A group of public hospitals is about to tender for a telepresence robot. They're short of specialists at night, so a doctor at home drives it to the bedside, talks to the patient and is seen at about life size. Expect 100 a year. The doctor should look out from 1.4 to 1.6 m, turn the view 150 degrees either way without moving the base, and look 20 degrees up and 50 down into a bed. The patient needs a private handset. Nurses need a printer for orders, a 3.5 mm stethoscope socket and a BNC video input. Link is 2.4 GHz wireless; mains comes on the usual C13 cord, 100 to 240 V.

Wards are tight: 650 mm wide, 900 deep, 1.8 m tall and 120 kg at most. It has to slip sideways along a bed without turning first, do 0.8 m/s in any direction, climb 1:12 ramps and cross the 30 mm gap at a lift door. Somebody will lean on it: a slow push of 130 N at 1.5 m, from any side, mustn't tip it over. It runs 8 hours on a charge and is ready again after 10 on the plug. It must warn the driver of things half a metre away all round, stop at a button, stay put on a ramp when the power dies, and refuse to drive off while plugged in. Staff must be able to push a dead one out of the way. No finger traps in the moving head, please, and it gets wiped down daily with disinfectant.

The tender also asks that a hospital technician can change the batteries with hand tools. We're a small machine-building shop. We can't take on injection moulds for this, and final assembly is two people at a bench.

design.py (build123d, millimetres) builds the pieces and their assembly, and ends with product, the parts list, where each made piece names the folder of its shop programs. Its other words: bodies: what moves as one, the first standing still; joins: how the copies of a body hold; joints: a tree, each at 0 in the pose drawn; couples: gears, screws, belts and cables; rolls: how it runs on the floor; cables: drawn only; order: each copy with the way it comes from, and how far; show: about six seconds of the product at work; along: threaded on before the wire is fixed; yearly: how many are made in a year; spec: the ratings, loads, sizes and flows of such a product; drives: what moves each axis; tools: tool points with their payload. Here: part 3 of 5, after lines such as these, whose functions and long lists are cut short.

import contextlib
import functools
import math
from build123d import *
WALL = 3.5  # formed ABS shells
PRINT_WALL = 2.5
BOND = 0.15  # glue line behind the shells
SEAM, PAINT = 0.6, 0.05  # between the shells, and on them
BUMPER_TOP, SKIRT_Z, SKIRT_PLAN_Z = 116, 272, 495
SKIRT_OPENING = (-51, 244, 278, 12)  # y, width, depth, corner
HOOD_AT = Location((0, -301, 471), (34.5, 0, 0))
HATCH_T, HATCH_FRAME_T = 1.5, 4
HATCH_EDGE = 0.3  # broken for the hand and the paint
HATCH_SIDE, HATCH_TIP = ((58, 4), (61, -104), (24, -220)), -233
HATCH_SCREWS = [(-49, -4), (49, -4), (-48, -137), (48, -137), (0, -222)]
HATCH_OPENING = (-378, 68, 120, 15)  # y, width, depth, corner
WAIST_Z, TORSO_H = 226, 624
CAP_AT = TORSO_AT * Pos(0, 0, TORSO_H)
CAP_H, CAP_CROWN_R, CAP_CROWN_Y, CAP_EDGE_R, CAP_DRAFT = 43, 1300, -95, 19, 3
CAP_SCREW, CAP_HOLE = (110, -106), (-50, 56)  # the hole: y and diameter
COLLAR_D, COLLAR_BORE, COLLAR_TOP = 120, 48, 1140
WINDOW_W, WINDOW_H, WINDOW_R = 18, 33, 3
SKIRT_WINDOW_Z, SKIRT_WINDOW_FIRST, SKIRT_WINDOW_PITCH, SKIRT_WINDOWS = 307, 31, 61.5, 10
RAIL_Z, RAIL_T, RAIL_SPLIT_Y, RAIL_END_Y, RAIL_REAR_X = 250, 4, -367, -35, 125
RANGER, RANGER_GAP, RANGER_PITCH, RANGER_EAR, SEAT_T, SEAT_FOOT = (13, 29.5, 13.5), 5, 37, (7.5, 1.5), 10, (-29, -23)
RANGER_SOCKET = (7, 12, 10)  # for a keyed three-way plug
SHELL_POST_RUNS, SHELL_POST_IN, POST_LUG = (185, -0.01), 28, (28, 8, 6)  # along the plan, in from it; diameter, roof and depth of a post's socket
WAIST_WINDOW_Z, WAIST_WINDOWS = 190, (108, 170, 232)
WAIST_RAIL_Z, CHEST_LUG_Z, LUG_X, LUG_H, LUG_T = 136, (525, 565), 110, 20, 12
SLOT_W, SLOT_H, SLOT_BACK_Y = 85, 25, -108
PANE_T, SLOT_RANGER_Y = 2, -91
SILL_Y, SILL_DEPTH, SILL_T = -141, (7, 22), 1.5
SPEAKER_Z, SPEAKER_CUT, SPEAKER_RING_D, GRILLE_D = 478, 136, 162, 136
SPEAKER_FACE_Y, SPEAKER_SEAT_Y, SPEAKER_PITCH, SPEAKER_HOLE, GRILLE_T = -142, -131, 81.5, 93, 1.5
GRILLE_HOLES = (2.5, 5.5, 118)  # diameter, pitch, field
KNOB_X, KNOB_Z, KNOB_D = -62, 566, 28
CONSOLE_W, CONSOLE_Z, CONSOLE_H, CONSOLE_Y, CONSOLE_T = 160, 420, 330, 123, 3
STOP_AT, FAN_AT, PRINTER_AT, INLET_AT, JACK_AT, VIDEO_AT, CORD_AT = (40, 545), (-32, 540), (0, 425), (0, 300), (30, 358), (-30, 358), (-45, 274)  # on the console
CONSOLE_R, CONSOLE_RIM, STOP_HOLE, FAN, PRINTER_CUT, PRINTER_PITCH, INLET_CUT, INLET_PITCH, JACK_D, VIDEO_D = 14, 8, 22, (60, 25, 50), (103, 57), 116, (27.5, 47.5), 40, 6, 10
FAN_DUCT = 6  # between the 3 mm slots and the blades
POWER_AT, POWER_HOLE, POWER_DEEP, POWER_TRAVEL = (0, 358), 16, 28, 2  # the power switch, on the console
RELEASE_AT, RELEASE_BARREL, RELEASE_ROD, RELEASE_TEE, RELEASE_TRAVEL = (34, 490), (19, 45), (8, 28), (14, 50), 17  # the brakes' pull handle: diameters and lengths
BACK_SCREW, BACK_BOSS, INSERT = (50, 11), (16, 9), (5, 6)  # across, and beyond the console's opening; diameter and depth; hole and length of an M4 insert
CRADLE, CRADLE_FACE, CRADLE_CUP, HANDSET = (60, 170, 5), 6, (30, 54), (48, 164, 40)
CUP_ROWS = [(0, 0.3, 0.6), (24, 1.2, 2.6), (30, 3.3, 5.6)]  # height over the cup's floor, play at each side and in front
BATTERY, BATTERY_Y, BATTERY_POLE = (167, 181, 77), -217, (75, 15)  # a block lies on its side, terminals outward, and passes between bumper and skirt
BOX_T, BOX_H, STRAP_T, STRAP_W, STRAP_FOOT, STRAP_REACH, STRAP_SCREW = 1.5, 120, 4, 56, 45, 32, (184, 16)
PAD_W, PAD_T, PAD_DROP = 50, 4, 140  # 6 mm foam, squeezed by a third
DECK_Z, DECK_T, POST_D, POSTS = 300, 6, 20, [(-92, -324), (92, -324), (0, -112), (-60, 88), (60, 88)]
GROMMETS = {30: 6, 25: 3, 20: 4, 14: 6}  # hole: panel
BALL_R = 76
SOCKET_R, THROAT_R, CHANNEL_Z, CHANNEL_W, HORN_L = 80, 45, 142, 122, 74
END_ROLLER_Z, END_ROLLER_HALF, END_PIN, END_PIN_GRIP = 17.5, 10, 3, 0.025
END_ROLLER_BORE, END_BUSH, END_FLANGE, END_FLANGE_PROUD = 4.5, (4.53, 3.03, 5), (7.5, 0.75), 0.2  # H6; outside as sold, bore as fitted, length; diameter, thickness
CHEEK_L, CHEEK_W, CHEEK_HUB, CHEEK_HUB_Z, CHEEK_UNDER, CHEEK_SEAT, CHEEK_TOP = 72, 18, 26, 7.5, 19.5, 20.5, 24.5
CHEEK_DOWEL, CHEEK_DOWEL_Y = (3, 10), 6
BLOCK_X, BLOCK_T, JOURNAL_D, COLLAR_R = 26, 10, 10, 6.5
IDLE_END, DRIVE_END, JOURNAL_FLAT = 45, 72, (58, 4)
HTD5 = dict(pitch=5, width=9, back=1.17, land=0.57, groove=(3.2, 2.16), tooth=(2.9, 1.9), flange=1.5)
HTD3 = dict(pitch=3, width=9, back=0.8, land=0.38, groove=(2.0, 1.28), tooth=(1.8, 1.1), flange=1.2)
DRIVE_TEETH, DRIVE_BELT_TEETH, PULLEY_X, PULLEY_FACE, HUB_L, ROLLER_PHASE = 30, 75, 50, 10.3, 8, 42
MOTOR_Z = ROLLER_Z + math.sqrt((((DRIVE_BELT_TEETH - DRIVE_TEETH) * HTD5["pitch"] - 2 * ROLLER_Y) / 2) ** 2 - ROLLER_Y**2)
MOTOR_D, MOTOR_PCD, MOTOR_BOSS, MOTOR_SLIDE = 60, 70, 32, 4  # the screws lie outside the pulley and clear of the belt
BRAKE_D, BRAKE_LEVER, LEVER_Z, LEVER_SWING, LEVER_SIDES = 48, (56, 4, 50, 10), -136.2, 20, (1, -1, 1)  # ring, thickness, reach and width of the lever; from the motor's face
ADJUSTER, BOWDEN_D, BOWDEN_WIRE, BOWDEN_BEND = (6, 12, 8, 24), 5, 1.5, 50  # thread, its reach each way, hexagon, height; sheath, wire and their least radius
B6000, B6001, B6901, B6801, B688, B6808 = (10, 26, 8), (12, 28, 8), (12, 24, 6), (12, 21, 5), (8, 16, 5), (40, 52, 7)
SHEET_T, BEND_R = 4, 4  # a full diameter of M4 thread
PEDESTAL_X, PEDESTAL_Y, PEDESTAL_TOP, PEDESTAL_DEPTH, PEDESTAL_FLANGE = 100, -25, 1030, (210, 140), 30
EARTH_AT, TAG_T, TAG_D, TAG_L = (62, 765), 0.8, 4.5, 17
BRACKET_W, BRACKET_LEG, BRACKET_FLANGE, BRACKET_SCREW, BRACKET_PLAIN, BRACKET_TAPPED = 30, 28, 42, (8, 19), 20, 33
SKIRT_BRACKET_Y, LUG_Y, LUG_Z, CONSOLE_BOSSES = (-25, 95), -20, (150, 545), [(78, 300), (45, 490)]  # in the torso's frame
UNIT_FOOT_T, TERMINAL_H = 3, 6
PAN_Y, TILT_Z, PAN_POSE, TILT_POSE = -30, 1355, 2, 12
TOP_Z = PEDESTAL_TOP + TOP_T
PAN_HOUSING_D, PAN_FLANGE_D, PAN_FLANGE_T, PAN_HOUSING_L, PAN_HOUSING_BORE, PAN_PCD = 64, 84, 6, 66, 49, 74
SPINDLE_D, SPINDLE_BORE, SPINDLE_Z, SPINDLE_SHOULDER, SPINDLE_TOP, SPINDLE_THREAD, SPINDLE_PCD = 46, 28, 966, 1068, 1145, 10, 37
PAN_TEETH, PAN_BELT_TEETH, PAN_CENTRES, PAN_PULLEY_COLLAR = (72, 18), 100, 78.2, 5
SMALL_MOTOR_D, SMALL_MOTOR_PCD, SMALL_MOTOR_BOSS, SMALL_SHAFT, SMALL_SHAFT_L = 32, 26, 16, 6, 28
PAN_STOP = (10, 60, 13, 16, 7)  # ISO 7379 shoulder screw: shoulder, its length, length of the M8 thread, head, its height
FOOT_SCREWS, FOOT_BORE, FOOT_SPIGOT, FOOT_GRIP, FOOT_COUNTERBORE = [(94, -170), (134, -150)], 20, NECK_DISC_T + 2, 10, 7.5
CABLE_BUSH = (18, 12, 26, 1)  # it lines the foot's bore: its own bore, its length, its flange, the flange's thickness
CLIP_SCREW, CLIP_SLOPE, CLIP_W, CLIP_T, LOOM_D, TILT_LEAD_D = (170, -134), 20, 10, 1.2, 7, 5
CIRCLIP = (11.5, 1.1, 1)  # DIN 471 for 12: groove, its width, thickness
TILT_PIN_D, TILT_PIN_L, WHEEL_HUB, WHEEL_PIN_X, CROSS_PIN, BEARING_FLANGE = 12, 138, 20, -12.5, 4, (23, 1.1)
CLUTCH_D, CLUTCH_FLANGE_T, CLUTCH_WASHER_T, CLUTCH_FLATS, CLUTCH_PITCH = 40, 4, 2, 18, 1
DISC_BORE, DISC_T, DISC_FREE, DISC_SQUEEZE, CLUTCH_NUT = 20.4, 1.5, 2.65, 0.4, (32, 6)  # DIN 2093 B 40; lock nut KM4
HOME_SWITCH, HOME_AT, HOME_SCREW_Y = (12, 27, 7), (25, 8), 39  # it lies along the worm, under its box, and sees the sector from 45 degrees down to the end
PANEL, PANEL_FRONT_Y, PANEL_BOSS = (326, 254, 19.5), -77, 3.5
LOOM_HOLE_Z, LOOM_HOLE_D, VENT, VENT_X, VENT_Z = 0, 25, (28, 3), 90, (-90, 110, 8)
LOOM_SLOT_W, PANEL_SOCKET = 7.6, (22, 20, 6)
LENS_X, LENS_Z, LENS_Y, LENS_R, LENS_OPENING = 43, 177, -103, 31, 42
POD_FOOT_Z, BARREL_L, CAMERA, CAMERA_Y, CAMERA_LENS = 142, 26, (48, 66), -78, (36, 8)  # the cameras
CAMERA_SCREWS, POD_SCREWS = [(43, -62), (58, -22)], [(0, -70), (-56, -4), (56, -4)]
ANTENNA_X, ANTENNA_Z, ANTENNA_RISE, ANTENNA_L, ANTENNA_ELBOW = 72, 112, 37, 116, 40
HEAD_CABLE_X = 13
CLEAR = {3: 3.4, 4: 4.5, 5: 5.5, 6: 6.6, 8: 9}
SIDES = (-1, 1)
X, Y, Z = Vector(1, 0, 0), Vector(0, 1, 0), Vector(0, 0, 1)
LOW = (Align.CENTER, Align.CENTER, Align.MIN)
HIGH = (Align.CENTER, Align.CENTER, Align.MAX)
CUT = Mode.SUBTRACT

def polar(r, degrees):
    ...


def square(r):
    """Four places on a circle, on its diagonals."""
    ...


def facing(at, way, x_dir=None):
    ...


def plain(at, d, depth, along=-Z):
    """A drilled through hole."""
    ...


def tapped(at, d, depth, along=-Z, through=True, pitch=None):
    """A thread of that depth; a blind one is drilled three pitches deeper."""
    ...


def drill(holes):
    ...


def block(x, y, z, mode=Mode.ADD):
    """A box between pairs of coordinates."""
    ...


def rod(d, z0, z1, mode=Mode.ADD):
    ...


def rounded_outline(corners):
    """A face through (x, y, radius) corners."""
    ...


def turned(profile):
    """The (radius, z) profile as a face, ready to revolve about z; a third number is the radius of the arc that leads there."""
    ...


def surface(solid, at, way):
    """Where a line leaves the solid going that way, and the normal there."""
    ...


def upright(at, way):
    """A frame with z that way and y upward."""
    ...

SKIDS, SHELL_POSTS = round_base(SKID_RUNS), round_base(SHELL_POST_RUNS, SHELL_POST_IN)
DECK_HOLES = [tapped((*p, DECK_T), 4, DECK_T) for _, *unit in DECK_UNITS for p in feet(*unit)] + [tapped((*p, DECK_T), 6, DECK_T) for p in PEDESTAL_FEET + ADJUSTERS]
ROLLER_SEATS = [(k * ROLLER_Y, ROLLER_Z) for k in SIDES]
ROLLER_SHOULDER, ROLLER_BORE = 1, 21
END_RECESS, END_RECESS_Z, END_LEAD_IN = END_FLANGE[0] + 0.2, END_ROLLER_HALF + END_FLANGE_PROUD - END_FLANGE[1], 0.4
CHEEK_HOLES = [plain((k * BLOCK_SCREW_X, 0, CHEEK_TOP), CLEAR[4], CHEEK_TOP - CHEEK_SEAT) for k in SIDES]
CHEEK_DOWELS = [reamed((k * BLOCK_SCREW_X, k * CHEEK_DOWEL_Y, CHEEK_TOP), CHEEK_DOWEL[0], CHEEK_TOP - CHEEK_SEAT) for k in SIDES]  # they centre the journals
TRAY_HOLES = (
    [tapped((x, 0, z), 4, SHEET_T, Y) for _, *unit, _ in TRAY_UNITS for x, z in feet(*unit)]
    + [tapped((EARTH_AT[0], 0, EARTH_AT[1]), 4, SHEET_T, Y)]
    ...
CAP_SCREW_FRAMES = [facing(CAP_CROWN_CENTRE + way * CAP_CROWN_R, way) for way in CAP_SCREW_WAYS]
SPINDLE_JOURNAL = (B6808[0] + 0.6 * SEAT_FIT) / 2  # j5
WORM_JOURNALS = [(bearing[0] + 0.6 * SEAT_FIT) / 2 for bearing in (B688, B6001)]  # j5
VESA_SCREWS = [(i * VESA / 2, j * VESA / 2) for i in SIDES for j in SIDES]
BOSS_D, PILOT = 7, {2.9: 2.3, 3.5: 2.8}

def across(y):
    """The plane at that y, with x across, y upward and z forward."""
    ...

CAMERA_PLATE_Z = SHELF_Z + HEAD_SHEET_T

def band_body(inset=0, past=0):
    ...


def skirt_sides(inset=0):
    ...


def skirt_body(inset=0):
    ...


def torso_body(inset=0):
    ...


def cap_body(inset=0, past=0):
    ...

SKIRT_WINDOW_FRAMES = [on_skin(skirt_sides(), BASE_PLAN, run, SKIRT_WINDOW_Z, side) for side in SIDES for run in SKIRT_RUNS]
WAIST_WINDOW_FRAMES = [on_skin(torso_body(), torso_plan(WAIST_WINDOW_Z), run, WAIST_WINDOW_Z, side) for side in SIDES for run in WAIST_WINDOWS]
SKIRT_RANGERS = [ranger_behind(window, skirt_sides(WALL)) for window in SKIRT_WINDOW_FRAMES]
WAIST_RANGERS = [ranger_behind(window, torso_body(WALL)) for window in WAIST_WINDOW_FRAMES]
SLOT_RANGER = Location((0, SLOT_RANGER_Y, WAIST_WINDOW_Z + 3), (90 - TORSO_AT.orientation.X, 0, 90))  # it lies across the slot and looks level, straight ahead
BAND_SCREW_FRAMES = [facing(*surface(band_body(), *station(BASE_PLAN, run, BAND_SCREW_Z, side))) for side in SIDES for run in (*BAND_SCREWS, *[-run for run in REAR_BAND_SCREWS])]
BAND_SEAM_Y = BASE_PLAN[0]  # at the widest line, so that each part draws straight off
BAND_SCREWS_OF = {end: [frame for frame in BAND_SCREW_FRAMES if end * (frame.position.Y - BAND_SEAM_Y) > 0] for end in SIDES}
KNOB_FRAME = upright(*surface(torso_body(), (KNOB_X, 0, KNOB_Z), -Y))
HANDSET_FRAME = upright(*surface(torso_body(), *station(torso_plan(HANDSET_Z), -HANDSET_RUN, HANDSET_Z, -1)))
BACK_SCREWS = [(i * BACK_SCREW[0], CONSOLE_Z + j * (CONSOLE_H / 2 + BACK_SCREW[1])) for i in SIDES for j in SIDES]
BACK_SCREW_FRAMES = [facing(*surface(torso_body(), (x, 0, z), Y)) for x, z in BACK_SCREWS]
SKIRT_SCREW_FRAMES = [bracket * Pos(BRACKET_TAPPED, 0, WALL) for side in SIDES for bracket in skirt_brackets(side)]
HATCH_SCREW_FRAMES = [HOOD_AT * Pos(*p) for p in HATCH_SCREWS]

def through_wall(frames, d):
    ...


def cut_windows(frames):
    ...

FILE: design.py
BAND_HOLES = {end: through_wall(frames, 4) for end, frames in BAND_SCREWS_OF.items()}
SKIRT_HOLES = through_wall(SKIRT_SCREW_FRAMES, CLEAR[4]) + through_wall(HATCH_SCREW_FRAMES, CLEAR[3])
FRONT_HOLES = through_wall([KNOB_FRAME], 7.3)
BACK_HOLES = through_wall(BACK_SCREW_FRAMES, CLEAR[4])
CAP_HOLES = through_wall(CAP_SCREW_FRAMES, 4)


def make_band(end=-1):
    """The front part is the batteries' door, and carries no lead."""
    with BuildPart() as band:
        add(band_body())
        add(band_body(WALL, 1), mode=CUT)
        split(bisect_by=Plane.XY.offset(SKIRT_Z - SEAM), keep=Keep.BOTTOM)
        split(bisect_by=Plane((0, BAND_SEAM_Y, 0), z_dir=end * Y).offset(SEAM / 2), keep=Keep.TOP)
        drill(BAND_HOLES[end])
    return band.part


def make_rear_band():
    return make_band(1)


def make_skirt():
    outside, room, windows = skirt_body(), skirt_body(WALL), cut_windows(SKIRT_WINDOW_FRAMES)
    with BuildPart() as skirt:
        add(outside)
        add(room, mode=CUT)
        add(windows, mode=CUT)
        with BuildSketch(Plane.XY.offset(SKIRT_WINDOW_Z + WINDOW_H)):
            for y, *size in (SKIRT_OPENING, HATCH_OPENING):
                with Locations((0, y)):
                    RectangleRounded(*size)
        extrude(amount=SKIRT_PLAN_Z, mode=CUT)
        drill(SKIRT_HOLES)
    return skirt.part


def hatch_outline():
    right, left = HATCH_SIDE, [(-x, y) for x, y in HATCH_SIDE]
    with BuildSketch() as sketch:
        with BuildLine():
            Line(left[0], right[0])
            ThreePointArc(*right)
            ThreePointArc(right[2], (0, HATCH_TIP), left[2])
            ThreePointArc(*left[::-1])
        make_face()
        fillet(sketch.vertices(), 6)
    return sketch.sketch.face()


def make_hatch():
    with BuildPart() as hatch:
        extrude(hatch_outline(), HATCH_T, dir=Z)
        chamfer(hatch.edges().group_by(Axis.Z)[-1], HATCH_EDGE)
        drill(plain((*p, HATCH_T), CLEAR[3], HATCH_T) for p in HATCH_SCREWS)
    return hatch.part


HATCH_FRAME_HOLES = [tapped((*p, HATCH_FRAME_T), 3, HATCH_FRAME_T) for p in HATCH_SCREWS]


def make_hatch_frame(drilled=True):
    slope = math.cos(math.radians(HOOD_AT.orientation.X))
    with BuildPart() as frame:
        extrude(hatch_outline(), HATCH_FRAME_T, dir=Z)
        with BuildSketch(), Locations((0, (HATCH_OPENING[0] - HOOD_AT.position.Y) / slope)):
            RectangleRounded(HATCH_OPENING[1], HATCH_OPENING[2] / slope, HATCH_OPENING[3])
        extrude(amount=HATCH_FRAME_T, mode=CUT)
        drill(HATCH_FRAME_HOLES * drilled)
    return frame.part


def torso_half(side):
    shell = (torso_body() - torso_body(WALL)).solid()
    with BuildPart() as half:
        add(shell)
        block((-250, 250), (side * SEAM / 2, side * 250), (SEAM, TORSO_H - SEAM), Mode.INTERSECT)
    return half.part


def make_torso_front():
    half, windows = torso_half(-1), cut_windows(WAIST_WINDOW_FRAMES)
    with BuildPart() as front:
        add(half)
        add(windows, mode=CUT)
        with BuildSketch(Plane.XZ):
            with Locations((0, SPEAKER_Z)):
                Circle(SPEAKER_CUT / 2)
            with Locations((0, WAIST_WINDOW_Z)):
                RectangleRounded(SLOT_W, SLOT_H, WINDOW_R + 1)
        extrude(amount=250, mode=CUT)
        drill(FRONT_HOLES)
    return front.part


def make_torso_back():
    half = torso_half(1)
    with BuildPart() as back:
        add(half)
        with BuildSketch(Plane.XZ), Locations((0, CONSOLE_Z)):
            RectangleRounded(CONSOLE_W, CONSOLE_H, CONSOLE_R)
        extrude(amount=-250, mode=CUT)
        drill(BACK_HOLES)
    return back.part


def make_shoulder_cap():
    outside, room = cap_body(), cap_body(WALL, 1)
    with BuildPart() as cap:
        add(outside)
        add(room, mode=CUT)
        with Locations((0, CAP_HOLE[0])):
            rod(CAP_HOLE[1], 0, CAP_H + 1, CUT)
        drill(CAP_HOLES)
    return cap.part


def make_neck_collar():
    """Its origin lies on the pan axis, at its top."""
    on_cap = Pos(0, -PAN_Y, -COLLAR_TOP) * CAP_AT
    crown = on_cap * cap_body(-BOND - PAINT)
    with BuildPart() as collar:
        rod(COLLAR_D, -35, 0)
        fillet(collar.edges().group_by(Axis.Z)[-1], 2)
        add(crown, mode=CUT)
        with Locations(on_cap * Pos(0, CAP_HOLE[0])):
            rod(CAP_HOLE[1] - 0.8, CAP_H - 5, CAP_H + 2)
        rod(COLLAR_BORE, -35, 0, CUT)
    return collar.part


# ---- Rails bonded inside the shells: they carry the rangers and take the screws


def ranger_seats(frames, room=None):
    """A ranger goes in from inside the shell: its upper ear on a peg, the lower under a screw."""
    half, top, ear = WINDOW_W / 2 + 2.5, RANGER_PITCH / 2 + 4, RANGER_EAR[1]
    with BuildPart() as seats:
        with Locations(*frames):
            block((-half, half), (SEAT_FOOT[0] if room else -top, top), (ear, 45 if room else ear + SEAT_T))
            block((2 - half, half - 2), (SEAT_FOOT[1], top), (ear + SEAT_T, 45), CUT)  # a niche, whose cheeks keep fingers out
            Box(RANGER[0] + 0.6, RANGER[1] + 0.6, ear + SEAT_T, align=LOW, mode=CUT)
        if room:
            add(room, mode=Mode.INTERSECT)
        with Locations(*frames):
            with Locations((0, RANGER_PITCH / 2)):
                rod(2.8, -1, ear)
            with Locations((0, -RANGER_PITCH / 2)):
                rod(PILOT[2.9], ear, ear + SEAT_T, CUT)
    return seats.part


def post_lugs(places):
    """Sockets that stand on the posts and carry the lower shell."""
    d, roof, deep = POST_LUG
    tops = [Pos(*p, DECK_Z) for p in places]
    with BuildPart() as lugs:
        for top in tops:
            way = surface(skirt_sides(WALL), top.position, top.position - Vector(0, BATTERY_Y, DECK_Z))[1]
            with Locations(upright(top.position, Vector(way.X, way.Y))):
                block((-d / 2, d / 2), (SKIRT_WINDOW_Z + SEAT_FOOT[0] - DECK_Z, roof), (0, 2 * SHELL_POST_IN))
        with Locations(*tops):
            rod(d, -deep, roof)
            rod(POST_D + 0.6, -deep, 0, CUT)
            with Locations((0, 0, -deep)):
                Cone(POST_D / 2 + 2.3, POST_D / 2 + 0.3, deep / 2, align=LOW, mode=CUT)
            rod(POST_D + 4.6, -40, -deep, CUT)
        add(skirt_body(WALL + BOND), mode=Mode.INTERSECT)
    return lugs.part


def inside(frames, x, y):
    return [frame for frame in frames if x[0] < frame.position.X < x[1] and y[0] < frame.position.Y < y[1]]


RAIL_ZONES = {
    "Nose rail": ((-300, 300), (-600, RAIL_SPLIT_Y - 0.5)),
    "Right rail": ((-300, 0), (RAIL_SPLIT_Y + 0.5, RAIL_END_Y)),
    "Left rail": ((0, 300), (RAIL_SPLIT_Y + 0.5, RAIL_END_Y)),
    "Right quarter rail": ((-300, -RAIL_REAR_X - 1), (RAIL_END_Y + 1, 300)),
    "Left quarter rail": ((RAIL_REAR_X + 1, 300), (RAIL_END_Y + 1, 300)),
    "Rear rail": ((-RAIL_REAR_X, RAIL_REAR_X), (0, 300)),
}


def skirt_rail(x, y):
    seats = ranger_seats(inside(SKIRT_RANGERS, x, y), skirt_body(WALL + 1))
    posts = [p for p in SHELL_POSTS if x[0] < p[0] < x[1] and y[0] < p[1] < y[1]]
    lugs = [post_lugs(posts)] if posts else []
    with BuildPart() as rail:
        for body in (band_body, skirt_sides):
            add(body(WALL + BOND))
        for body in (band_body, skirt_sides):
            add(body(WALL + BOND + RAIL_T), mode=CUT)
        block(x, y, (RAIL_Z, SKIRT_WINDOW_Z + SEAT_FOOT[1] + 0.5), Mode.INTERSECT)
        add([seats, *lugs])
        with Locations(*inside(BAND_SCREW_FRAMES, x, y)):
            rod(BOSS_D + 2, -WALL - 2, -WALL - 11)
            rod(PILOT[3.5], 0, -WALL - 11, CUT)
    return rail.part


def make_nose_rail():
    return skirt_rail(*RAIL_ZONES["Nose rail"])


def make_right_rail():
    return skirt_rail(*RAIL_ZONES["Right rail"])


def make_left_rail():
    return skirt_rail(*RAIL_ZONES["Left rail"])


def make_right_quarter_rail():
    return skirt_rail(*RAIL_ZONES["Right quarter rail"])


def make_left_quarter_rail():
    return skirt_rail(*RAIL_ZONES["Left quarter rail"])


def make_rear_rail():
    return skirt_rail(*RAIL_ZONES["Rear rail"])


def torso_lining(x, z, *ribs):
    """A strip that lies inside the torso's front, with ribs (pairs of x, y, z) that reach in from it."""
    with BuildPart() as lining:
        block(x, (-250, LUG_Y), z)
        add(torso_body(WALL + BOND + RAIL_T), mode=CUT)
        for rib in ribs:
            block(*rib)
        add(torso_body(WALL + BOND), mode=Mode.INTERSECT)
    return lining.part


def lug(side, z):
    return (side * LUG_X, side * 250), (LUG_Y - LUG_T, LUG_Y), (z - LUG_H / 2, z + LUG_H / 2)


def lug_pilot(side, z):
    return plain((side * (PEDESTAL_X + BRACKET_PLAIN), LUG_Y, z), PILOT[3.5], LUG_T - 1, -Y)


SLOT_FLOOR = WAIST_WINDOW_Z - SLOT_H / 2


def make_waist_rail():
    half = SLOT_W / 2 + PRINT_WALL
    tunnel = (-half, half), (-250, SLOT_BACK_Y), (SLOT_FLOOR - PRINT_WALL, SLOT_FLOOR + SLOT_H + PRINT_WALL)
    stem = (-10, 10), (-250, SLOT_BACK_Y - 20), (WAIST_RAIL_Z + 20, SLOT_FLOOR - 1)
    lining = torso_lining((-250, 250), (WAIST_RAIL_Z, WAIST_WINDOW_Z + SEAT_FOOT[1] + 0.5), tunnel, stem, *[lug(side, LUG_Z[0]) for side in SIDES])
    seats = ranger_seats(WAIST_RANGERS, torso_body(WALL + 1))
    slot_seat, roof = ranger_seats([SLOT_RANGER]), tunnel[2][1]
    with BuildPart() as rail:
        add([lining, seats])
        with BuildSketch(Plane.XZ), Locations((0, WAIST_WINDOW_Z)):
            RectangleRounded(SLOT_W, SLOT_H, WINDOW_R + 1)
        extrude(amount=250, mode=CUT)
        block((-20, 20), (SLOT_BACK_Y - 12, SLOT_BACK_Y), (roof - 1, roof + 4))  # a bridge over the window carries the ranger behind it
        block((-20, 20), (SLOT_BACK_Y, SLOT_RANGER_Y - 4), (roof + 0.3, roof + 4))
        block((-20, 20), (SLOT_BACK_Y + PANE_T + 2, SLOT_RANGER_Y - 4), (roof - 4, roof + 1))
        add(slot_seat)
        block((-250, 250), (LUG_Y, 0), (0, LUG_Z[0] + BRACKET_W / 2 + 1), CUT)
        drill(lug_pilot(side, LUG_Z[0]) for side in SIDES)
    return rail.part


def make_left_chest_lug(side=1):
    lining = torso_lining((side * (LUG_X - 15), side * 250), CHEST_LUG_Z, lug(side, LUG_Z[1]))
    with BuildPart() as chest:
        add(lining)
        drill([lug_pilot(side, LUG_Z[1])])
    return chest.part


def make_right_chest_lug():
    return make_left_chest_lug(-1)


def make_slot_sill():
    half = SLOT_W / 2 - WINDOW_R - 1
    with BuildPart() as sill:
        with BuildSketch():
            with BuildLine():
                Polyline((-half, SILL_DEPTH[0]), (-half, 0), (half, 0), (half, SILL_DEPTH[0]))
                ThreePointArc((half, SILL_DEPTH[0]), (0, SILL_DEPTH[1]), (-half, SILL_DEPTH[0]))
            make_face()
        extrude(amount=SILL_T)
    return sill.part


def make_waist_window():
    with BuildPart() as pane:
        with BuildSketch():
            RectangleRounded(SLOT_W + 2 * PRINT_WALL, SLOT_H + 2 * PRINT_WALL, 2)
        extrude(amount=PANE_T)
    return pane.part


SPEAKER_SCREWS = [(i * SPEAKER_PITCH / 2, j * SPEAKER_PITCH / 2) for i in SIDES for j in SIDES]
SPEAKER_AT = Location(across(SPEAKER_SEAT_Y)) * Pos(0, SPEAKER_Z)
SPEAKER_RISE = SPEAKER_SEAT_Y - SPEAKER_FACE_Y

GRILLE_SEAT, SPEAKER_BACK = SPEAKER_RISE - GRILLE_T - 2, -9  # the speaker is screwed on from behind


def make_speaker_ring():
    """Its origin is the middle of its floor, behind the grille."""
    skin = SPEAKER_AT.inverse() * torso_body(-BOND)
    with BuildPart() as ring:
        rod(SPEAKER_RING_D, -10, SPEAKER_RISE)
        fillet(ring.edges().group_by(Axis.Z)[-1], 6)
        add(skin, mode=CUT)
        rod(SPEAKER_CUT - 0.8, SPEAKER_BACK, GRILLE_SEAT)
        rod(GRILLE_D + 0.2, GRILLE_SEAT, SPEAKER_RISE, CUT)
        rod(SPEAKER_CUT - 8, 0, GRILLE_SEAT, CUT)
        with Locations((0, 0, SPEAKER_RISE)):  # a bevel leads down to the grille
            Cone(GRILLE_D / 2, GRILLE_D / 2 + 4, 2, align=HIGH, mode=CUT)
        rod(SPEAKER_HOLE, SPEAKER_BACK, 0, CUT)
        drill(plain((*p, 0), PILOT[3.5], -SPEAKER_BACK) for p in SPEAKER_SCREWS)
    return ring.part


def on_console(x, z):
    """A frame on the console's face; its z points backward."""
    return upright((x, CONSOLE_Y, z), Y)


FAN_SCREWS = [(i * FAN[2] / 2, j * FAN[2] / 2) for i in SIDES for j in SIDES]
CONSOLE_SCREW_X, CONSOLE_BOSS_FLOOR = PEDESTAL_X - SHEET_T - BRACKET_TAPPED, 4
PANEL_SCREWS = [on_console(*at) * Pos(k * pitch / 2, 0) for at, pitch in ((PRINTER_AT, PRINTER_PITCH), (INLET_AT, INLET_PITCH)) for k in SIDES]


INSERT_FRAMES = [frame * Pos(0, 0, -WALL - BOND - 0.2) for frame in BACK_SCREW_FRAMES]


def make_console():
    """It is screwed to the pedestal and keeps all the rear devices and their leads; the torso's back is screwed onto its rim."""
    with BuildPart() as console:
        with BuildSketch(across(CONSOLE_Y - CONSOLE_T)):
            with Locations((0, CONSOLE_Z)):
                RectangleRounded(CONSOLE_W + 2 * CONSOLE_RIM, CONSOLE_H + 2 * CONSOLE_RIM, CONSOLE_R + CONSOLE_RIM)
            with Locations(*BACK_SCREWS):
                Circle(BACK_BOSS[0] / 2)
        extrude(amount=-50)
        add(torso_body(WALL + BOND), mode=Mode.INTERSECT)
        with Locations(*INSERT_FRAMES):
            rod(INSERT[0], -BACK_BOSS[1], 1, CUT)
        with BuildSketch(across(CONSOLE_Y)), Locations((0, CONSOLE_Z)):
            RectangleRounded(CONSOLE_W, CONSOLE_H, CONSOLE_R)
        extrude(amount=-50, mode=CUT)
        for y, z in CONSOLE_BOSSES:
            with Locations(*[on_console(k * CONSOLE_SCREW_X, z) for k in SIDES]):
                rod(15, y - CONSOLE_Y, 0)
                rod(10, y - CONSOLE_Y + CONSOLE_BOSS_FLOOR, 0, CUT)
                rod(CLEAR[4], y - CONSOLE_Y, 0, CUT)
        with Locations(*PANEL_SCREWS):
            rod(BOSS_D, -9, 0)
            rod(PILOT[2.9], -9, 0, CUT)
        for at, d in ((STOP_AT, STOP_HOLE), (POWER_AT, POWER_HOLE), (RELEASE_AT, STOP_HOLE), (JACK_AT, JACK_D), (CORD_AT, JACK_D), (VIDEO_AT, VIDEO_D)):
            with Locations(on_console(*at)):
                rod(d + 0.3, -CONSOLE_T, 0, CUT)
        for at, size in ((PRINTER_AT, PRINTER_CUT), (INLET_AT, INLET_CUT)):
            with Locations(on_console(*at)):
                Box(*size, CONSOLE_T, align=HIGH, mode=CUT)
        with Locations(on_console(*FAN_AT) * Pos(0, 0, -CONSOLE_T)):  # the fan draws air in round the rangers and blows it out here
            Box(FAN[0] + 2, FAN[0] + 2, FAN_DUCT, align=HIGH)
            rod(FAN[0] - 3, -FAN_DUCT, 0, CUT)
            with Locations(*FAN_SCREWS):
                rod(CLEAR[4], -FAN_DUCT, 0, CUT)
        with BuildSketch(Plane(on_console(*FAN_AT))):
            with GridLocations(0, 5, 1, 11):
                Rectangle(FAN[0], 3)
            Circle(FAN[0] / 2 - 2, mode=Mode.INTERSECT)
            with Locations(*FAN_SCREWS):
                Circle(CLEAR[4] / 2)
        extrude(amount=-CONSOLE_T, mode=CUT)
    return console.part


CUP_FLOOR = 4 - CRADLE[1] / 2


def make_handset_cradle():
    """Its origin lies on the torso's skin; the handset stands in the cup at its foot."""
    skin = HANDSET_FRAME.inverse() * torso_body(-BOND)
    with BuildPart() as cradle:
        with BuildSketch(Plane.XY.offset(-15)):
            RectangleRounded(*CRADLE)
        extrude(amount=15 + CRADLE_CUP[1])
        block((-CRADLE[0], CRADLE[0]), (CUP_FLOOR + CRADLE_CUP[0], CRADLE[1]), (CRADLE_FACE, CRADLE_CUP[1]), CUT)
        for high, side, front in CUP_ROWS:  # its walls taper and its mouth flares
            with BuildSketch(across(CUP_FLOOR + high)), Locations((0, CRADLE_FACE)):
                Rectangle(HANDSET[0] + 2 * side, HANDSET[2] + front, align=(Align.CENTER, Align.MIN))
        loft(ruled=True, mode=CUT)
        block((-4, 4), (-CRADLE[1], 0), (CRADLE_FACE + 10, CRADLE_CUP[1]), CUT)  # for the cord
        add(skin, mode=CUT)
    return cradle.part


# ================================================================ bought parts

HEADS = {  # diameter, height, socket
    "ISO4762": {3: (5.5, 3, 2.5), 4: (7, 4, 3), 5: (8.5, 5, 4), 6: (10, 6, 5), 8: (13, 8, 6)},
    "ISO7380": {3: (5.7, 1.65, 2), 4: (7.6, 2.2, 2.5), 5: (9.5, 2.75, 3)},
    "TAPPING": {2.9: (5.5, 2.4, 2.6), 3.5: (6.6, 2.9, 3.2)},
}


def hexagon(across_flats, z0, z1, mode=Mode.ADD):
    extrude(Pos(0, 0, z0) * Face(Wire.make_polygon([polar(across_flats / math.sqrt(3), 60 * k) for k in range(6)])), z1 - z0, dir=Z, mode=mode)


def size_of(name):
    return [float(number) for number in name.split()[-1].lstrip("M").split("x")]


def make_screw(name):
    standard, (d, length) = name.split()[0], size_of(name)
    with BuildPart() as screw:
        rod(d, -length, 0)
        if standard == "ISO4026":
            hexagon(d / 2, -1.5, 0, CUT)
            return screw.part
        across_head, high, socket = HEADS[standard][d]
        if standard == "ISO4762":
            rod(across_head, 0, high)
        else:
            revolve(turned([(0, 0), (across_head / 2, 0), (across_head / 2, 0.15 * high), (0.62 * socket, high, -0.6 * across_head), (0, high)]), Axis.Z)
        if standard == "TAPPING":
            with Locations(Pos(0, 0, high), Location((0, 0, high), (0, 0, 90))):
                Box(socket, 0.7, high / 2, align=HIGH, mode=CUT)
        else:
            hexagon(socket, 0.45 * high, high, CUT)
    return screw.part


def make_sleeve(d, length, bore=0):
    """A dowel, spacer, ring or barrel that stands on z = 0."""
    with BuildPart() as sleeve:
        rod(d, 0, length)
        if bore:
            rod(bore, 0, length, CUT)
    return sleeve.part


def make_end_bush():
    """The back of its flange lies on z = 0."""
    outside, bore, length = END_BUSH
    with BuildPart() as bush:
        rod(outside, END_FLANGE[1] - length, 0)
        chamfer(bush.edges().group_by(Axis.Z)[0], 0.2)
        rod(END_FLANGE[0], 0, END_FLANGE[1])
        rod(bore, -length, length, CUT)
    return bush.part


def make_cable_bush():
    bore, length, flange, thick = CABLE_BUSH
    with BuildPart() as bush:
        rod(FOOT_BORE, thick - length, 0)
        rod(flange, 0, thick)
        rod(bore, -length, thick, CUT)
    return bush.part


def make_nut(d, across_flats, high, collar=0):
    with BuildPart() as nut:
        hexagon(across_flats, bool(collar), high)
        if collar:
            rod(collar, 0, 1)
        rod(d, 0, high, CUT)
    return nut.part


def make_lock_nut(d, across_flats, steel, high):
    with BuildPart() as nut:
        hexagon(across_flats, 0, steel)
        rod(across_flats - 1, steel, high)
        rod(d, 0, high, CUT)
    return nut.part


def make_insert():
    with BuildPart() as insert:
        rod(INSERT[0], -INSERT[1], 0)
        rod(4, -INSERT[1], 0, CUT)
    return insert.part


def make_standoff(d, across_flats, length):
    with BuildPart() as standoff:
        hexagon(across_flats, 0, length)
        rod(d, -6, 0)
        rod(d, length - 7, length, CUT)
    return standoff.part


def make_grommet(d):
    """Its groove lies from z = 0 up to the panel's thickness."""
    with BuildPart() as grommet:
        rod(d + 4.5, -1.5, GROMMETS[d] + 1.5)
        fillet(grommet.edges().filter_by(GeomType.CIRCLE), 1)
        rod(d + 5, 0, GROMMETS[d], CUT)
        rod(d, 0, GROMMETS[d])
        rod(d - 3, -1.5, GROMMETS[d] + 1.5, CUT)
    return grommet.part


HOME_SWITCH_END, HOME_SWITCH_GRIP = HOME_AT[0] + HOME_SWITCH[1] - HOME_SWITCH[0] / 2, 4


def make_tilt_home_switch():
    """Its origin lies beside the tilt axis, at its foot; its face looks along +z."""
    half = HOME_SWITCH[0] / 2
    with BuildPart() as switch:
        block((HOME_AT[0] - half, HOME_SWITCH_END), (-half, half), (0, HOME_SWITCH[2]))
        with Locations((HOME_SCREW_Y, 0)):
            rod(CLEAR[3], 0, HOME_SWITCH[2], CUT)
            rod(6, HOME_SWITCH_GRIP, HOME_SWITCH[2], CUT)
    return switch.part


DISC_H = DISC_FREE - DISC_SQUEEZE


def make_disc_spring():
    with BuildPart() as disc:  # as fitted
        revolve(turned([(CLUTCH_D / 2, 0), (CLUTCH_D / 2, DISC_T), (DISC_BORE / 2, DISC_H), (DISC_BORE / 2, DISC_H - DISC_T)]), Axis.Z)
    return disc.part


def make_clutch_nut():
    with BuildPart() as nut:
        with BuildSketch():
            Circle(CLUTCH_NUT[0] / 2)
            Circle(WHEEL_HUB / 2, mode=CUT)
            with PolarLocations(CLUTCH_NUT[0] / 2, 4):
                Rectangle(4, 4, mode=CUT)
        extrude(amount=CLUTCH_NUT[1])
    return nut.part


def make_circlip():
    inner, lug, gap = CIRCLIP[0] / 2, 3.3, 3.3
    with BuildPart() as ring:
        with BuildSketch():
            with Locations((0, 0.4)):
                Circle(inner + 1.4)
            Rectangle(3 * gap, inner + lug, align=(Align.CENTER, Align.MAX))
            Circle(inner + lug, mode=Mode.INTERSECT)
            Circle(inner, mode=CUT)
            Rectangle(gap, 2 * inner, align=(Align.CENTER, Align.MAX), mode=CUT)
            with Locations(*[(k * gap, -inner - 0.8) for k in SIDES]):  # for the pliers
                Circle(0.85, mode=CUT)
        extrude(amount=CIRCLIP[2])
    return ring.part


def clip_reach(d):
    """From the cable in a P-clip to its screw."""
    return d / 2 + 8


def make_cable_clip(d):
    """The cable runs along y over the origin."""
    with BuildPart() as clip:
        block((0, clip_reach(d) + 5), (-CLIP_W / 2, CLIP_W / 2), (0, 2 * CLIP_T))
        with Locations(facing((0, 0, d / 2 + CLIP_T), Y)):
            rod(d + 2 * CLIP_T, -CLIP_W / 2, CLIP_W / 2)
            rod(d, -CLIP_W, CLIP_W, CUT)
        drill([plain((clip_reach(d), 0, 2 * CLIP_T), CLEAR[4], 2 * CLIP_T)])
    return clip.part


def make_pan_stop():
    shoulder, length, thread, head, high = PAN_STOP
    with BuildPart() as screw:
        rod(8, -thread, 0)
        rod(shoulder, 0, length)
        rod(head, length, length + high)
        hexagon(5, length + high / 2, length + high, CUT)
    return screw.part


def race(bearing):
    return bearing[0] + 0.32 * (bearing[1] - bearing[0])


def make_inner_ring(bearing, under=0):
    return make_sleeve(race(bearing), bearing[2], bearing[0] - under)


def make_outer_ring(bearing, flange=None):
    with BuildPart() as ring:
        rod(bearing[1], 0, bearing[2])
        if flange:
            rod(flange[0], 0, flange[1])
        rod(race(bearing), 0, bearing[2], CUT)
    return ring.part


def make_ball():
    with BuildPart() as ball:
        Sphere(BALL_R)
    return ball.part


def pitch_radius(form, teeth):
    return teeth * form["pitch"] / (2 * math.pi)


def pulley_length(form):
    return PULLEY_FACE + 2 * form["flange"]


def make_pulley(form, teeth, bore, hub, screw, hub_length=HUB_L, collar=None):
    """A flange on z = 0, the hub above the teeth; a groove and the set screw lie on +x."""
    tip, (width, depth), length = pitch_radius(form, teeth) - form["land"], form["groove"], pulley_length(form)
    with BuildPart() as pulley:
        with BuildSketch():
            Circle(tip)
            with PolarLocations(tip, teeth):
                SlotOverall(2 * depth, width, mode=CUT)
        extrude(amount=length)
        for z in (0, length - form["flange"]):
            rod(2 * tip + 4.5, z, z + form["flange"])
        rod(hub, length, length + hub_length)
        if collar:
            rod(collar[0], -collar[1], 0)
        rod(bore, -20, 40, CUT)
        drill([tapped((hub / 2, 0, length + hub_length / 2), screw, (hub - bore) / 2, -X)])
    return pulley.part


def belt_wraps(form, wheels):
    """For wheels (x, y, teeth), anticlockwise: centre, radius, the angles where the belt arrives and leaves, and the run up to there."""
    circles = [(Vector(x, y), pitch_radius(form, teeth)) for x, y, teeth in wheels]
    spans = [(b - a, r - s) for (a, r), (b, s) in zip(circles, circles[1:] + circles[:1])]
    leaves = [math.degrees(math.atan2(way.Y, way.X) - math.acos(step / way.length)) for way, step in spans]
    wraps, run = [], 0
    for k, ((centre, r), (way, step)) in enumerate(zip(circles, spans)):
        arrives = leaves[k - 1]
        wraps.append((centre, r, arrives, arrives + (leaves[k] - arrives) % 360, run))
        run += r * math.radians(wraps[-1][3] - arrives) + math.sqrt(way.length**2 - step**2)
    return wraps, run


def in_mesh(form, wheels, k, near=0):
    """The turn of wheel k, nearest to that angle, at which its grooves take the belt's teeth."""
    _, r, arrives, _, run = belt_wraps(form, wheels)[0][k]
    first, step = arrives - math.degrees(run / r), 360 / wheels[k][2]
    return first + step * round((near - first) / step)


def make_belt(form, wheels):
    wraps, length = belt_wraps(form, wheels)
    teeth, (width, depth) = round(length / form["pitch"]), form["tooth"]

    def point(s, out):
        centre, r, arrives, leaves, run = [wrap for wrap in wraps if wrap[4] <= s % length][-1]
        angle = arrives + math.degrees((s % length - run) / r)
        beyond = r * math.radians(max(angle - leaves, 0))
        return centre + Vector(polar(r + out, min(angle, leaves))) + Vector(polar(beyond, leaves + 90))

    tooth = [(-0.5, 0), (-0.4, 0.55), (-0.2, 1), (0.2, 1), (0.4, 0.55), (0.5, 0)]
    back = [[centre + Vector(polar(r + form["back"], angle)) for angle in (a, (a + b) / 2, b)] for centre, r, a, b, _ in wraps]
    with BuildPart() as belt:
        with BuildSketch():
            with BuildLine():
                for arc, following in zip(back, back[1:] + back[:1]):
                    ThreePointArc(*arc)
                    Line(arc[2], following[0])
            make_face()
            Polygon(*[point(k * length / teeth + u * width, -form["land"] - v * depth) for k in range(teeth) for u, v in tooth], align=None, mode=CUT)
        extrude(amount=form["width"] / 2, both=True)
    return belt.part


DRIVE_WHEELS = [(*seat, DRIVE_TEETH) for seat in ROLLER_SEATS + [(0, MOTOR_Z)]]
PAN_WHEELS = [(0, 0, PAN_TEETH[0]), (0, PAN_CENTRES, PAN_TEETH[1])]
DRIVE_PULLEY = (HTD5, DRIVE_TEETH, JOURNAL_D, 26, 5)
PAN_PULLEY_Z = TOP_Z + PAN_FLANGE_T + PAN_PULLEY_COLLAR
PAN_PULLEY = (HTD3, PAN_TEETH[0], B6808[0], 54, 4, SPINDLE_SHOULDER - PAN_PULLEY_Z - pulley_length(HTD3), (43.5, PAN_PULLEY_COLLAR))
PAN_PULLEY_TURN, PULLEY_LOCK_DEEP = in_mesh(HTD3, PAN_WHEELS, 0, 180), 3
PULLEY_LOCK_Z = PAN_PULLEY_Z + pulley_length(HTD3) + PAN_PULLEY[5] / 2
PULLEY_LOCK = plain((*polar(SPINDLE_JOURNAL, PAN_PULLEY_TURN - PAN_POSE), PULLEY_LOCK_Z - SPINDLE_Z), 4.05, (B6808[0] - SPINDLE_BORE) / 2, polar(-1, PAN_PULLEY_TURN - PAN_POSE))  # takes the pulley's set screw
PAN_PINION = (HTD3, PAN_TEETH[1], SMALL_SHAFT, 12, 3)
# A gear motor: (diameter, length) of gearhead, motor, brake and encoder; square flange; bolt circle, thread, its depth; boss; shaft, its length, its flat
DRIVE_MOTOR = dict(cans=[(MOTOR_D, 52), (58, 80), (BRAKE_D, 16), (45, 12)], flange=(MOTOR_D, 12), pcd=MOTOR_PCD, thread=5, depth=12, boss=MOTOR_BOSS, shaft=(JOURNAL_D, DRIVE_END - HORN_L / 2, JOURNAL_FLAT[1]))
HEAD_MOTOR = dict(cans=[(SMALL_MOTOR_D, 34), (30, 46), (24, 12)], pcd=SMALL_MOTOR_PCD, thread=3, depth=7, boss=SMALL_MOTOR_BOSS, shaft=(SMALL_SHAFT, SMALL_SHAFT_L, 2.5))


def motor_holes(motor):
    return [tapped((*p, 0), motor["thread"], motor["depth"], through=False) for p in square(motor["pcd"] / 2)]


def make_gear_motor(motor):
    with BuildPart() as case:
        rod(motor["boss"], 0, 2)
        if "flange" in motor:
            with BuildSketch():
                RectangleRounded(motor["flange"][0], motor["flange"][0], 4)
            extrude(amount=-motor["flange"][1])
        z = 0
        for d, length in motor["cans"]:
            rod(d, z - length, z)
            z -= length
        rod(motor["shaft"][0], -10, 2, CUT)
        drill(motor_holes(motor))
    return case.part


def make_motor_shaft(motor):
    d, length, flat = motor["shaft"]
    with BuildPart() as shaft:
        rod(d, -10, length)
        block((flat, d), (-d, d), (8, length), CUT)
    return shaft.part


def make_brake_lever():
    ring, thick, reach, width = BRAKE_LEVER
    with BuildPart() as lever:
        with BuildSketch():
            Circle(ring / 2)
            SlotCenterPoint((reach / 2, 0), (reach, 0), width)
            Circle(BRAKE_D / 2 + 0.05, mode=CUT)
        extrude(amount=thick)
    return lever.part


def make_cable_adjuster():
    d, reach, across_flats, high = ADJUSTER
    with BuildPart() as adjuster:
        rod(d, -reach, reach)
        hexagon(across_flats, reach, high)
        rod(BOWDEN_WIRE + 1, -reach, high, CUT)
    return adjuster.part


def make_battery():
    with BuildPart() as battery:  # two M5 terminals under insulating caps
        Box(*BATTERY)
        fillet(battery.edges().filter_by(Axis.X), 5)
        with Locations(Plane.YZ), Locations(*[(k * BATTERY_POLE[0], BATTERY_POLE[1]) for k in SIDES]):
            rod(16, BATTERY[0] / 2, BATTERY[0] / 2 + TERMINAL_H)
    return battery.part


def make_battery_pad():
    with BuildPart() as pad:  # it lines the strap, over the battery and down its end
        block((BATTERY[0] - STRAP_REACH, BATTERY[0] + PAD_T), (-PAD_W / 2, PAD_W / 2), (-PAD_DROP, PAD_T))
        fillet(pad.edges().filter_by(Axis.Y).group_by(Axis.Z)[-1].sort_by(Axis.X)[-1], STRAP_T)
        Box(2 * BATTERY[0], PAD_W, PAD_DROP, align=HIGH, mode=CUT)
    return pad.part


def make_unit(length, width, height, pitch, clear=0):
    """A cased electrical unit on two feet, with a terminal strip on top."""
    with BuildPart() as unit:
        Box(length, width, UNIT_FOOT_T, align=LOW)
        Box(pitch - 9, width, height - TERMINAL_H, align=LOW)
        Box(pitch - 15, width / 2, height, align=LOW)
        if clear:
            Box(pitch - 13, width, clear, align=LOW, mode=CUT)
        drill(plain((k * pitch / 2, 0, UNIT_FOOT_T), CLEAR[4], UNIT_FOOT_T) for k in SIDES)
    return unit.part


def make_ranger():
    with BuildPart() as ranger:
        with BuildSketch():
            SlotCenterToCenter(RANGER_PITCH, RANGER_EAR[0], rotation=90)
            with GridLocations(0, RANGER_PITCH, 1, 2):
                Circle(1.6, mode=CUT)
        extrude(amount=RANGER_EAR[1])
        Box(*RANGER[:2], RANGER[2] - 2, align=LOW)
        with GridLocations(0, 19, 1, 2):  # emitter and receiver
            rod(8, 0, RANGER[2])
        Box(*RANGER_SOCKET, align=HIGH)
    return ranger.part


PANEL_HOLES = [tapped((*p, 0), 4, 8, Z, through=False) for p in VESA_SCREWS]


def make_screen():
    with BuildPart() as screen:  # VESA 100; its face looks along +z
        block((-PANEL[0] / 2, PANEL[0] / 2), (-PANEL[1] / 2, PANEL[1] / 2), (PANEL_BOSS, PANEL_BOSS + PANEL[2]))
        with Locations(*VESA_SCREWS):
            rod(12, 0, PANEL_BOSS)
        drill(PANEL_HOLES)
        with Locations((HEAD_CABLE_X, LOOM_HOLE_Z - 2, PANEL_BOSS)):  # a sunk header for power and video
            Box(*PANEL_SOCKET, align=LOW, mode=CUT)
    return screen.part


def camera_holes(side):
    return [tapped((side * (x - LENS_X), y, 0), 3, 7, Z, through=False) for x, y in CAMERA_SCREWS]


def make_camera(side):
    rise = LENS_Z - CAMERA_PLATE_Z
    with BuildPart() as camera:
        block((-CAMERA[0] / 2, CAMERA[0] / 2), (CAMERA_Y, CAMERA_Y + CAMERA[1]), (0, rise))
        with Locations(across(CAMERA_Y)), Locations((0, rise)):
            rod(CAMERA[0], -CAMERA[1], 0)
            rod(CAMERA_LENS[0], 0, CAMERA_LENS[1])
            rod(CAMERA_LENS[0] - 8, CAMERA_LENS[1] - 2, CAMERA_LENS[1], CUT)
        drill(camera_holes(side))
    return camera.part


SMA_D, SMA_L = 6.35, 7.5  # RP-SMA, 1/4-36


def make_antenna():
    with BuildPart() as antenna:
        rod(SMA_D, -SMA_L, 0)
        rod(11, 0, ANTENNA_ELBOW + 6)
        with Locations(facing((0, 0, ANTENNA_ELBOW), X)):
            add(Solid.revolve(turned([(0, 0), (5, 0), (5, 40), (3.5, ANTENNA_L - 3.5), (0, ANTENNA_L, -3.5)]), 360, Axis.Z))
    return antenna.part


SPEAKER_FLANGE, SPEAKER_DEEP = 1.5, 37
SPEAKER_FRAME = SPEAKER_AT * Pos(0, 0, SPEAKER_BACK - SPEAKER_FLANGE)


def make_speaker():
    with BuildPart() as speaker:
        with BuildSketch():
            Circle(51)
            RectangleRounded(SPEAKER_PITCH + 9, SPEAKER_PITCH + 9, 4.5)
            with Locations(*SPEAKER_SCREWS):
                Circle(2.25, mode=CUT)
        extrude(amount=SPEAKER_FLANGE)
        revolve(turned([(0, 0), (45.5, 0), (33, -21), (30, -21), (30, -SPEAKER_DEEP), (0, -SPEAKER_DEEP)]), Axis.Z)
        revolve(turned([(0, SPEAKER_FLANGE), (43, SPEAKER_FLANGE), (14, -16), (0, -11, -22)]), Axis.Z, mode=CUT)
    return speaker.part


def make_grille():
    hole, pitch, field = GRILLE_HOLES
    holes = [at * Wire.make_circle(hole / 2) for at in HexLocations(pitch / 2, 25, 25).local_locations if at.position.length < field / 2]
    with BuildPart() as grille:  # perforated, in a rolled rim
        extrude(Face(Wire.make_circle(GRILLE_D / 2), holes), GRILLE_T - 0.5, dir=Z)
        add(Pos(0, 0, GRILLE_T - 0.5) * make_sleeve(GRILLE_D, 0.5, GRILLE_D - 8))
    return grille.part


POT_BUSH, POT_SHAFT, KNOB_H = (7, 7), (6, 20), 16


def make_volume_control():
    with BuildPart() as pot:
        rod(16.5, -8.5, 0)
        rod(POT_BUSH[0], 0, POT_BUSH[1])
        rod(POT_SHAFT[0], 0, POT_BUSH[1], CUT)
    return pot.part


def make_volume_knob():
    with BuildPart() as knob:
        rod(KNOB_D, 0, KNOB_H)
        fillet(knob.edges().group_by(Axis.Z)[-1], 3)
        rod(16, 0, 4, CUT)
        rod(POT_SHAFT[0], 0, POT_SHAFT[1] - WALL - 1, CUT)
    return knob.part


STOP_COLLAR, STOP_TRAVEL, STOP_DEEP = 11, 5, 47


def make_stop_switch():
    with BuildPart() as switch:
        rod(29.5, 0, STOP_COLLAR)
        rod(STOP_HOLE, -13, 0)
        Box(12, 17, STOP_DEEP, align=HIGH)
        rod(16, 0, STOP_COLLAR, CUT)
    return switch.part


def make_stop_button():
    under = STOP_COLLAR + STOP_TRAVEL
    with BuildPart() as button:
        revolve(turned([(0, STOP_TRAVEL), (8, STOP_TRAVEL), (8, under), (20, under), (20, under + 9), (0, under + 15, -40)]), Axis.Z)
    return button.part


def make_power_switch():
    with BuildPart() as switch:
        rod(POWER_HOLE + 2, 0, 1.5)
        rod(POWER_HOLE, -14, 0)
        rod(POWER_HOLE - 3, -POWER_DEEP, 0)
        rod(POWER_HOLE - 4, -3 - POWER_TRAVEL, 1.5, CUT)
    return switch.part


def make_release_control():
    with BuildPart() as control:  # a yoke in its barrel shares the handle's pull among three cables
        rod(STOP_HOLE + 6, 0, 3)
        rod(STOP_HOLE, -13, 0)
        rod(RELEASE_BARREL[0], -RELEASE_BARREL[1], 0)
        rod(RELEASE_ROD[0] + 0.1, -RELEASE_ROD[1], 3, CUT)
    return control.part


def make_release_handle():
    with BuildPart() as handle:
        with Locations(facing((0, 0, RELEASE_ROD[1] + RELEASE_TEE[0] / 2), X)):
            Cylinder(RELEASE_TEE[0] / 2, RELEASE_TEE[1])
        fillet(handle.edges().filter_by(GeomType.CIRCLE), 4)
        rod(RELEASE_ROD[0], -RELEASE_ROD[1], RELEASE_ROD[1] + RELEASE_TEE[0] / 2)
    return handle.part


def make_earth_tag():
    with BuildPart() as tag:
        rod(8, 0, TAG_T)
        block((0, TAG_L), (-1.5, 1.5), (0, TAG_T))
        with Locations(facing((0, 0, TAG_D / 2 + 0.2), X)):
            rod(TAG_D, TAG_L - 10, TAG_L)
        rod(4.3, 0, TAG_T, CUT)
    return tag.part


def make_socket(d, front, bore):
    """A panel socket that a nut holds from behind."""
    with BuildPart() as socket:
        rod(d + 4, 0, 2)
        rod(d, -14, front)
        rod(bore, -8, front, CUT)
    return socket.part


BEZEL_T, PRINTER_DEEP, INLET_DEEP = 3, 50, 24


def make_panel_unit(cut, pitch, deep, recess):
    """The printer or the mains inlet: a bezel with two screw holes, a body behind, an opening in front."""
    with BuildPart() as unit:
        with BuildSketch():
            RectangleRounded(cut[0] + 4, cut[1] + 4, 2)
            SlotCenterToCenter(pitch, 10)
            with GridLocations(pitch, 0, 2, 1):
                Circle(CLEAR[3] / 2, mode=CUT)
        extrude(amount=BEZEL_T)
        Box(cut[0] - 0.4, cut[1] - 0.4, deep, align=HIGH)
        for y, *size in recess:
            with Locations((0, y, BEZEL_T)):
                Box(*size, align=HIGH, mode=CUT)
    return unit.part


def make_printer():
    return make_panel_unit(PRINTER_CUT, PRINTER_PITCH, PRINTER_DEEP, [(18, 62, 2, 10), (-20, 30, 8, 2)])


def make_mains_inlet():
    return make_panel_unit(INLET_CUT, INLET_PITCH, INLET_DEEP, [(-13.5, 24.6, 16.6, 16.5), (0, 23, 7, 1), (14, 19, 13, 2)])  # IEC 60320 C14


def make_fan():
    with BuildPart() as fan:
        with BuildSketch():
            RectangleRounded(FAN[0], FAN[0], 4)
            Circle(FAN[0] / 2 - 1.5, mode=CUT)
            Circle(13)
            with PolarLocations(20, 4):
                Rectangle(18, 2)
            with Locations(*FAN_SCREWS):
                Circle(CLEAR[4] / 2, mode=CUT)
        extrude(amount=-FAN[1])
    return fan.part


def make_handset():
    width, end, deep = HANDSET[0], HANDSET[1] / 2, HANDSET[2]
    half = [(34, 20, 12), (42, 0, 0), (end, 0, 4), (end, deep, 14)]
    with BuildPart() as handset:
        extrude(Plane.YZ * rounded_outline(half + [(-y, z, r) for y, z, r in half[::-1]]), width / 2, both=True)
        with BuildSketch():
            RectangleRounded(width, 2 * end, 10)
        extrude(amount=deep, mode=Mode.INTERSECT)
    return handset.part


# ================================================================ where the pieces lie, in the order of assembly

# Screws and nuts in metal go in with thread locker, but none that touches ABS. Only the worm and its clutch are greased: balls, rollers and bushes run dry.
# Glued joins are of methacrylate. Service: balls and wipers drop out from below, and the hatch opens on the fuses. The torso's back has no lead on it: with the
# handset unplugged it comes off by four screws, while the console stays on the pedestal. The front follows by four more; rangers and speaker unscrew from inside.
# The band draws forward off its six screws and opens both battery bays: leads and strap come off, the upper block slides out over the bumper, and the lower one
# lifts and follows. Each neck cover moves out toward the head's arm and draws off to the rear.
PLACES, BODIES, JOINS, JOINTS, COUPLES, DRIVEN = {}, {"frame": []}, [], [], [], []
STEPS = [[]]  # the order, and the groups that are being built aside
FLIP = Rot(180, 0, 0)


def numbers(vector):
    return [round(v, 4) + 0.0 for v in vector]


def turned_by(frame, way):
    return (frame * Pos(way)).position - frame.position


def place(piece, frame, body="frame"):
    PLACES.setdefault(piece, []).append(frame)
    BODIES.setdefault(body, []).append(f"{piece}-{len(PLACES[piece])}")
    return BODIES[body][-1]


def bring(copies, frame, way, travel):
    STEPS[-1].append({"put": copies, "from": numbers(turned_by(frame, way)), "travel": travel})


def steer(copy, frame, *moves):
    """It comes in by several straight moves, given from its place outward."""
    STEPS[-1].append({"put": [copy], "path": [numbers(turned_by(frame, move)) for move in moves]})


def put(piece, frame, travel, way=Z, body="frame", **joins):
    """One copy, which comes from that way of its own frame and is joined to the copies named."""
    copy = place(piece, frame, body)
    bring([copy], frame, way, travel)
    JOINS.extend([copy, other, how] for how, other in joins.items())
    return copy


def screws(standard, frames, body="frame"):
    ways = {}
    for frame in frames:
        ways.setdefault(tuple(numbers(turned_by(frame, Z))), []).append(place(standard, frame, body))
    for way, copies in ways.items():
        bring(copies, Location(), way, size_of(standard)[1] + 10)


def over(frame, holes, grip=0):
    """Frames for the screws or pins of those holes, lifted by what they pass through."""
    return [frame * facing(h["at"] - h["along"] * grip, -h["along"]) for h in holes]


def at_height(frame, points, z):
    return [frame * Pos(*p[:2], z) for p in points]


@contextlib.contextmanager
def aside(name, frame, travel, way=Z):
    STEPS.append([])
    yield
    steps = STEPS.pop()
    STEPS[-1].append({"group": name, "steps": steps})
    bring(["@" + name], frame, way, travel)


def unit(parts, frame, travel, way=Z):
    """The fixed and the moving part of a bought unit: (piece, frame, body) each."""
    copies = [place(*part) for part in parts]
    bring(copies, frame, way, travel)
    return copies


def bearing(size, frame, travel, inner, outer, way=Z):
    return unit([(f"Bearing {size} inner", frame, inner), (f"Bearing {size} outer", frame, outer)], frame, travel, way)


def hinge(name, on, frame, way=Z, **more):
    JOINTS.append({"name": name, "type": "hinge", "on": on, "moves": name, "at": numbers(frame.position), "axis": numbers(turned_by(frame, way)), **more})


def pulley(piece, size, frame, body, set_screw, seat, way=Z):
    """A pulley, and its set screw, whose tip lies at that radius."""
    copy = put(piece, frame, 40, way, body)
    hub = size[5] if len(size) > 5 else HUB_L
    screws(set_screw, [frame * facing((seat + size_of(set_screw)[1], 0, pulley_length(size[0]) + hub / 2), X)], body)
    return copy


def belt(piece, frame):
    copy = place(piece, frame)
    STEPS[-1].append({"put": [copy], "in_place": "wound"})  # the endless belt is laid on with its last pulley, and tightened by sliding the motor
    return copy


def roller_set(name, frame):
    """A transmission roller; gives its main roller."""
    hinge(name, "frame", frame, X)
    hinge(f"{name} main", name, frame)
    main = put("Main roller", frame, 60, body=f"{name} main")
    for half in (frame, frame * FLIP):
        _, outer = bearing("6901", half * Pos(0, 0, ROLLER_SHOULDER), 25, name, f"{name} main")
        JOINS.append([outer, main, "press"])
    for k, half in enumerate((frame, frame * FLIP), 1):
        with aside(f"{name} cheek {k}", half, 30):
            cheek = put("Roller cheek", half, 30, body=name)
            end = half * facing((0, 0, END_ROLLER_Z), Y, X)
            hinge(f"{name} end {k}", name, end)
            with aside(f"{name} end roller {k}", end, 20, -Y):
                roller = put("End roller", end, 20, body=f"{name} end {k}")
                for mouth in (end, end * FLIP):
                    put("End bush", mouth * Pos(0, 0, END_RECESS_Z), 10, body=f"{name} end {k}", press=roller)
            put("End pin", end * Pos(0, 0, -CHEEK_HUB / 2), 32, body=name, press=cheek)
    seats = [frame * facing((k * BLOCK_X, 0, 0), k * X, Y) for k in SIDES]
    journals = [put(piece, seat, 20, body=name) for piece, seat in zip(("Idle journal", "Drive journal"), seats)]
    for half in (frame, frame * FLIP):
        for dowel, journal in zip(over(half, CHEEK_DOWELS, -CHEEK_DOWEL[1]), journals):
            put("ISO2338 3x10", dowel, 15, body=name, press=journal)
    screws("ISO4762 M4x12", over(frame, CHEEK_HOLES) + over(frame * FLIP, CHEEK_HOLES), name)
    rings = [bearing("6000", seat * Pos(0, 0, BLOCK_T + 1), 45, name, "frame") for seat in seats]
    JOINS.extend([inner, journal, "press"] for (inner, _), journal in zip(rings, journals))
    return main
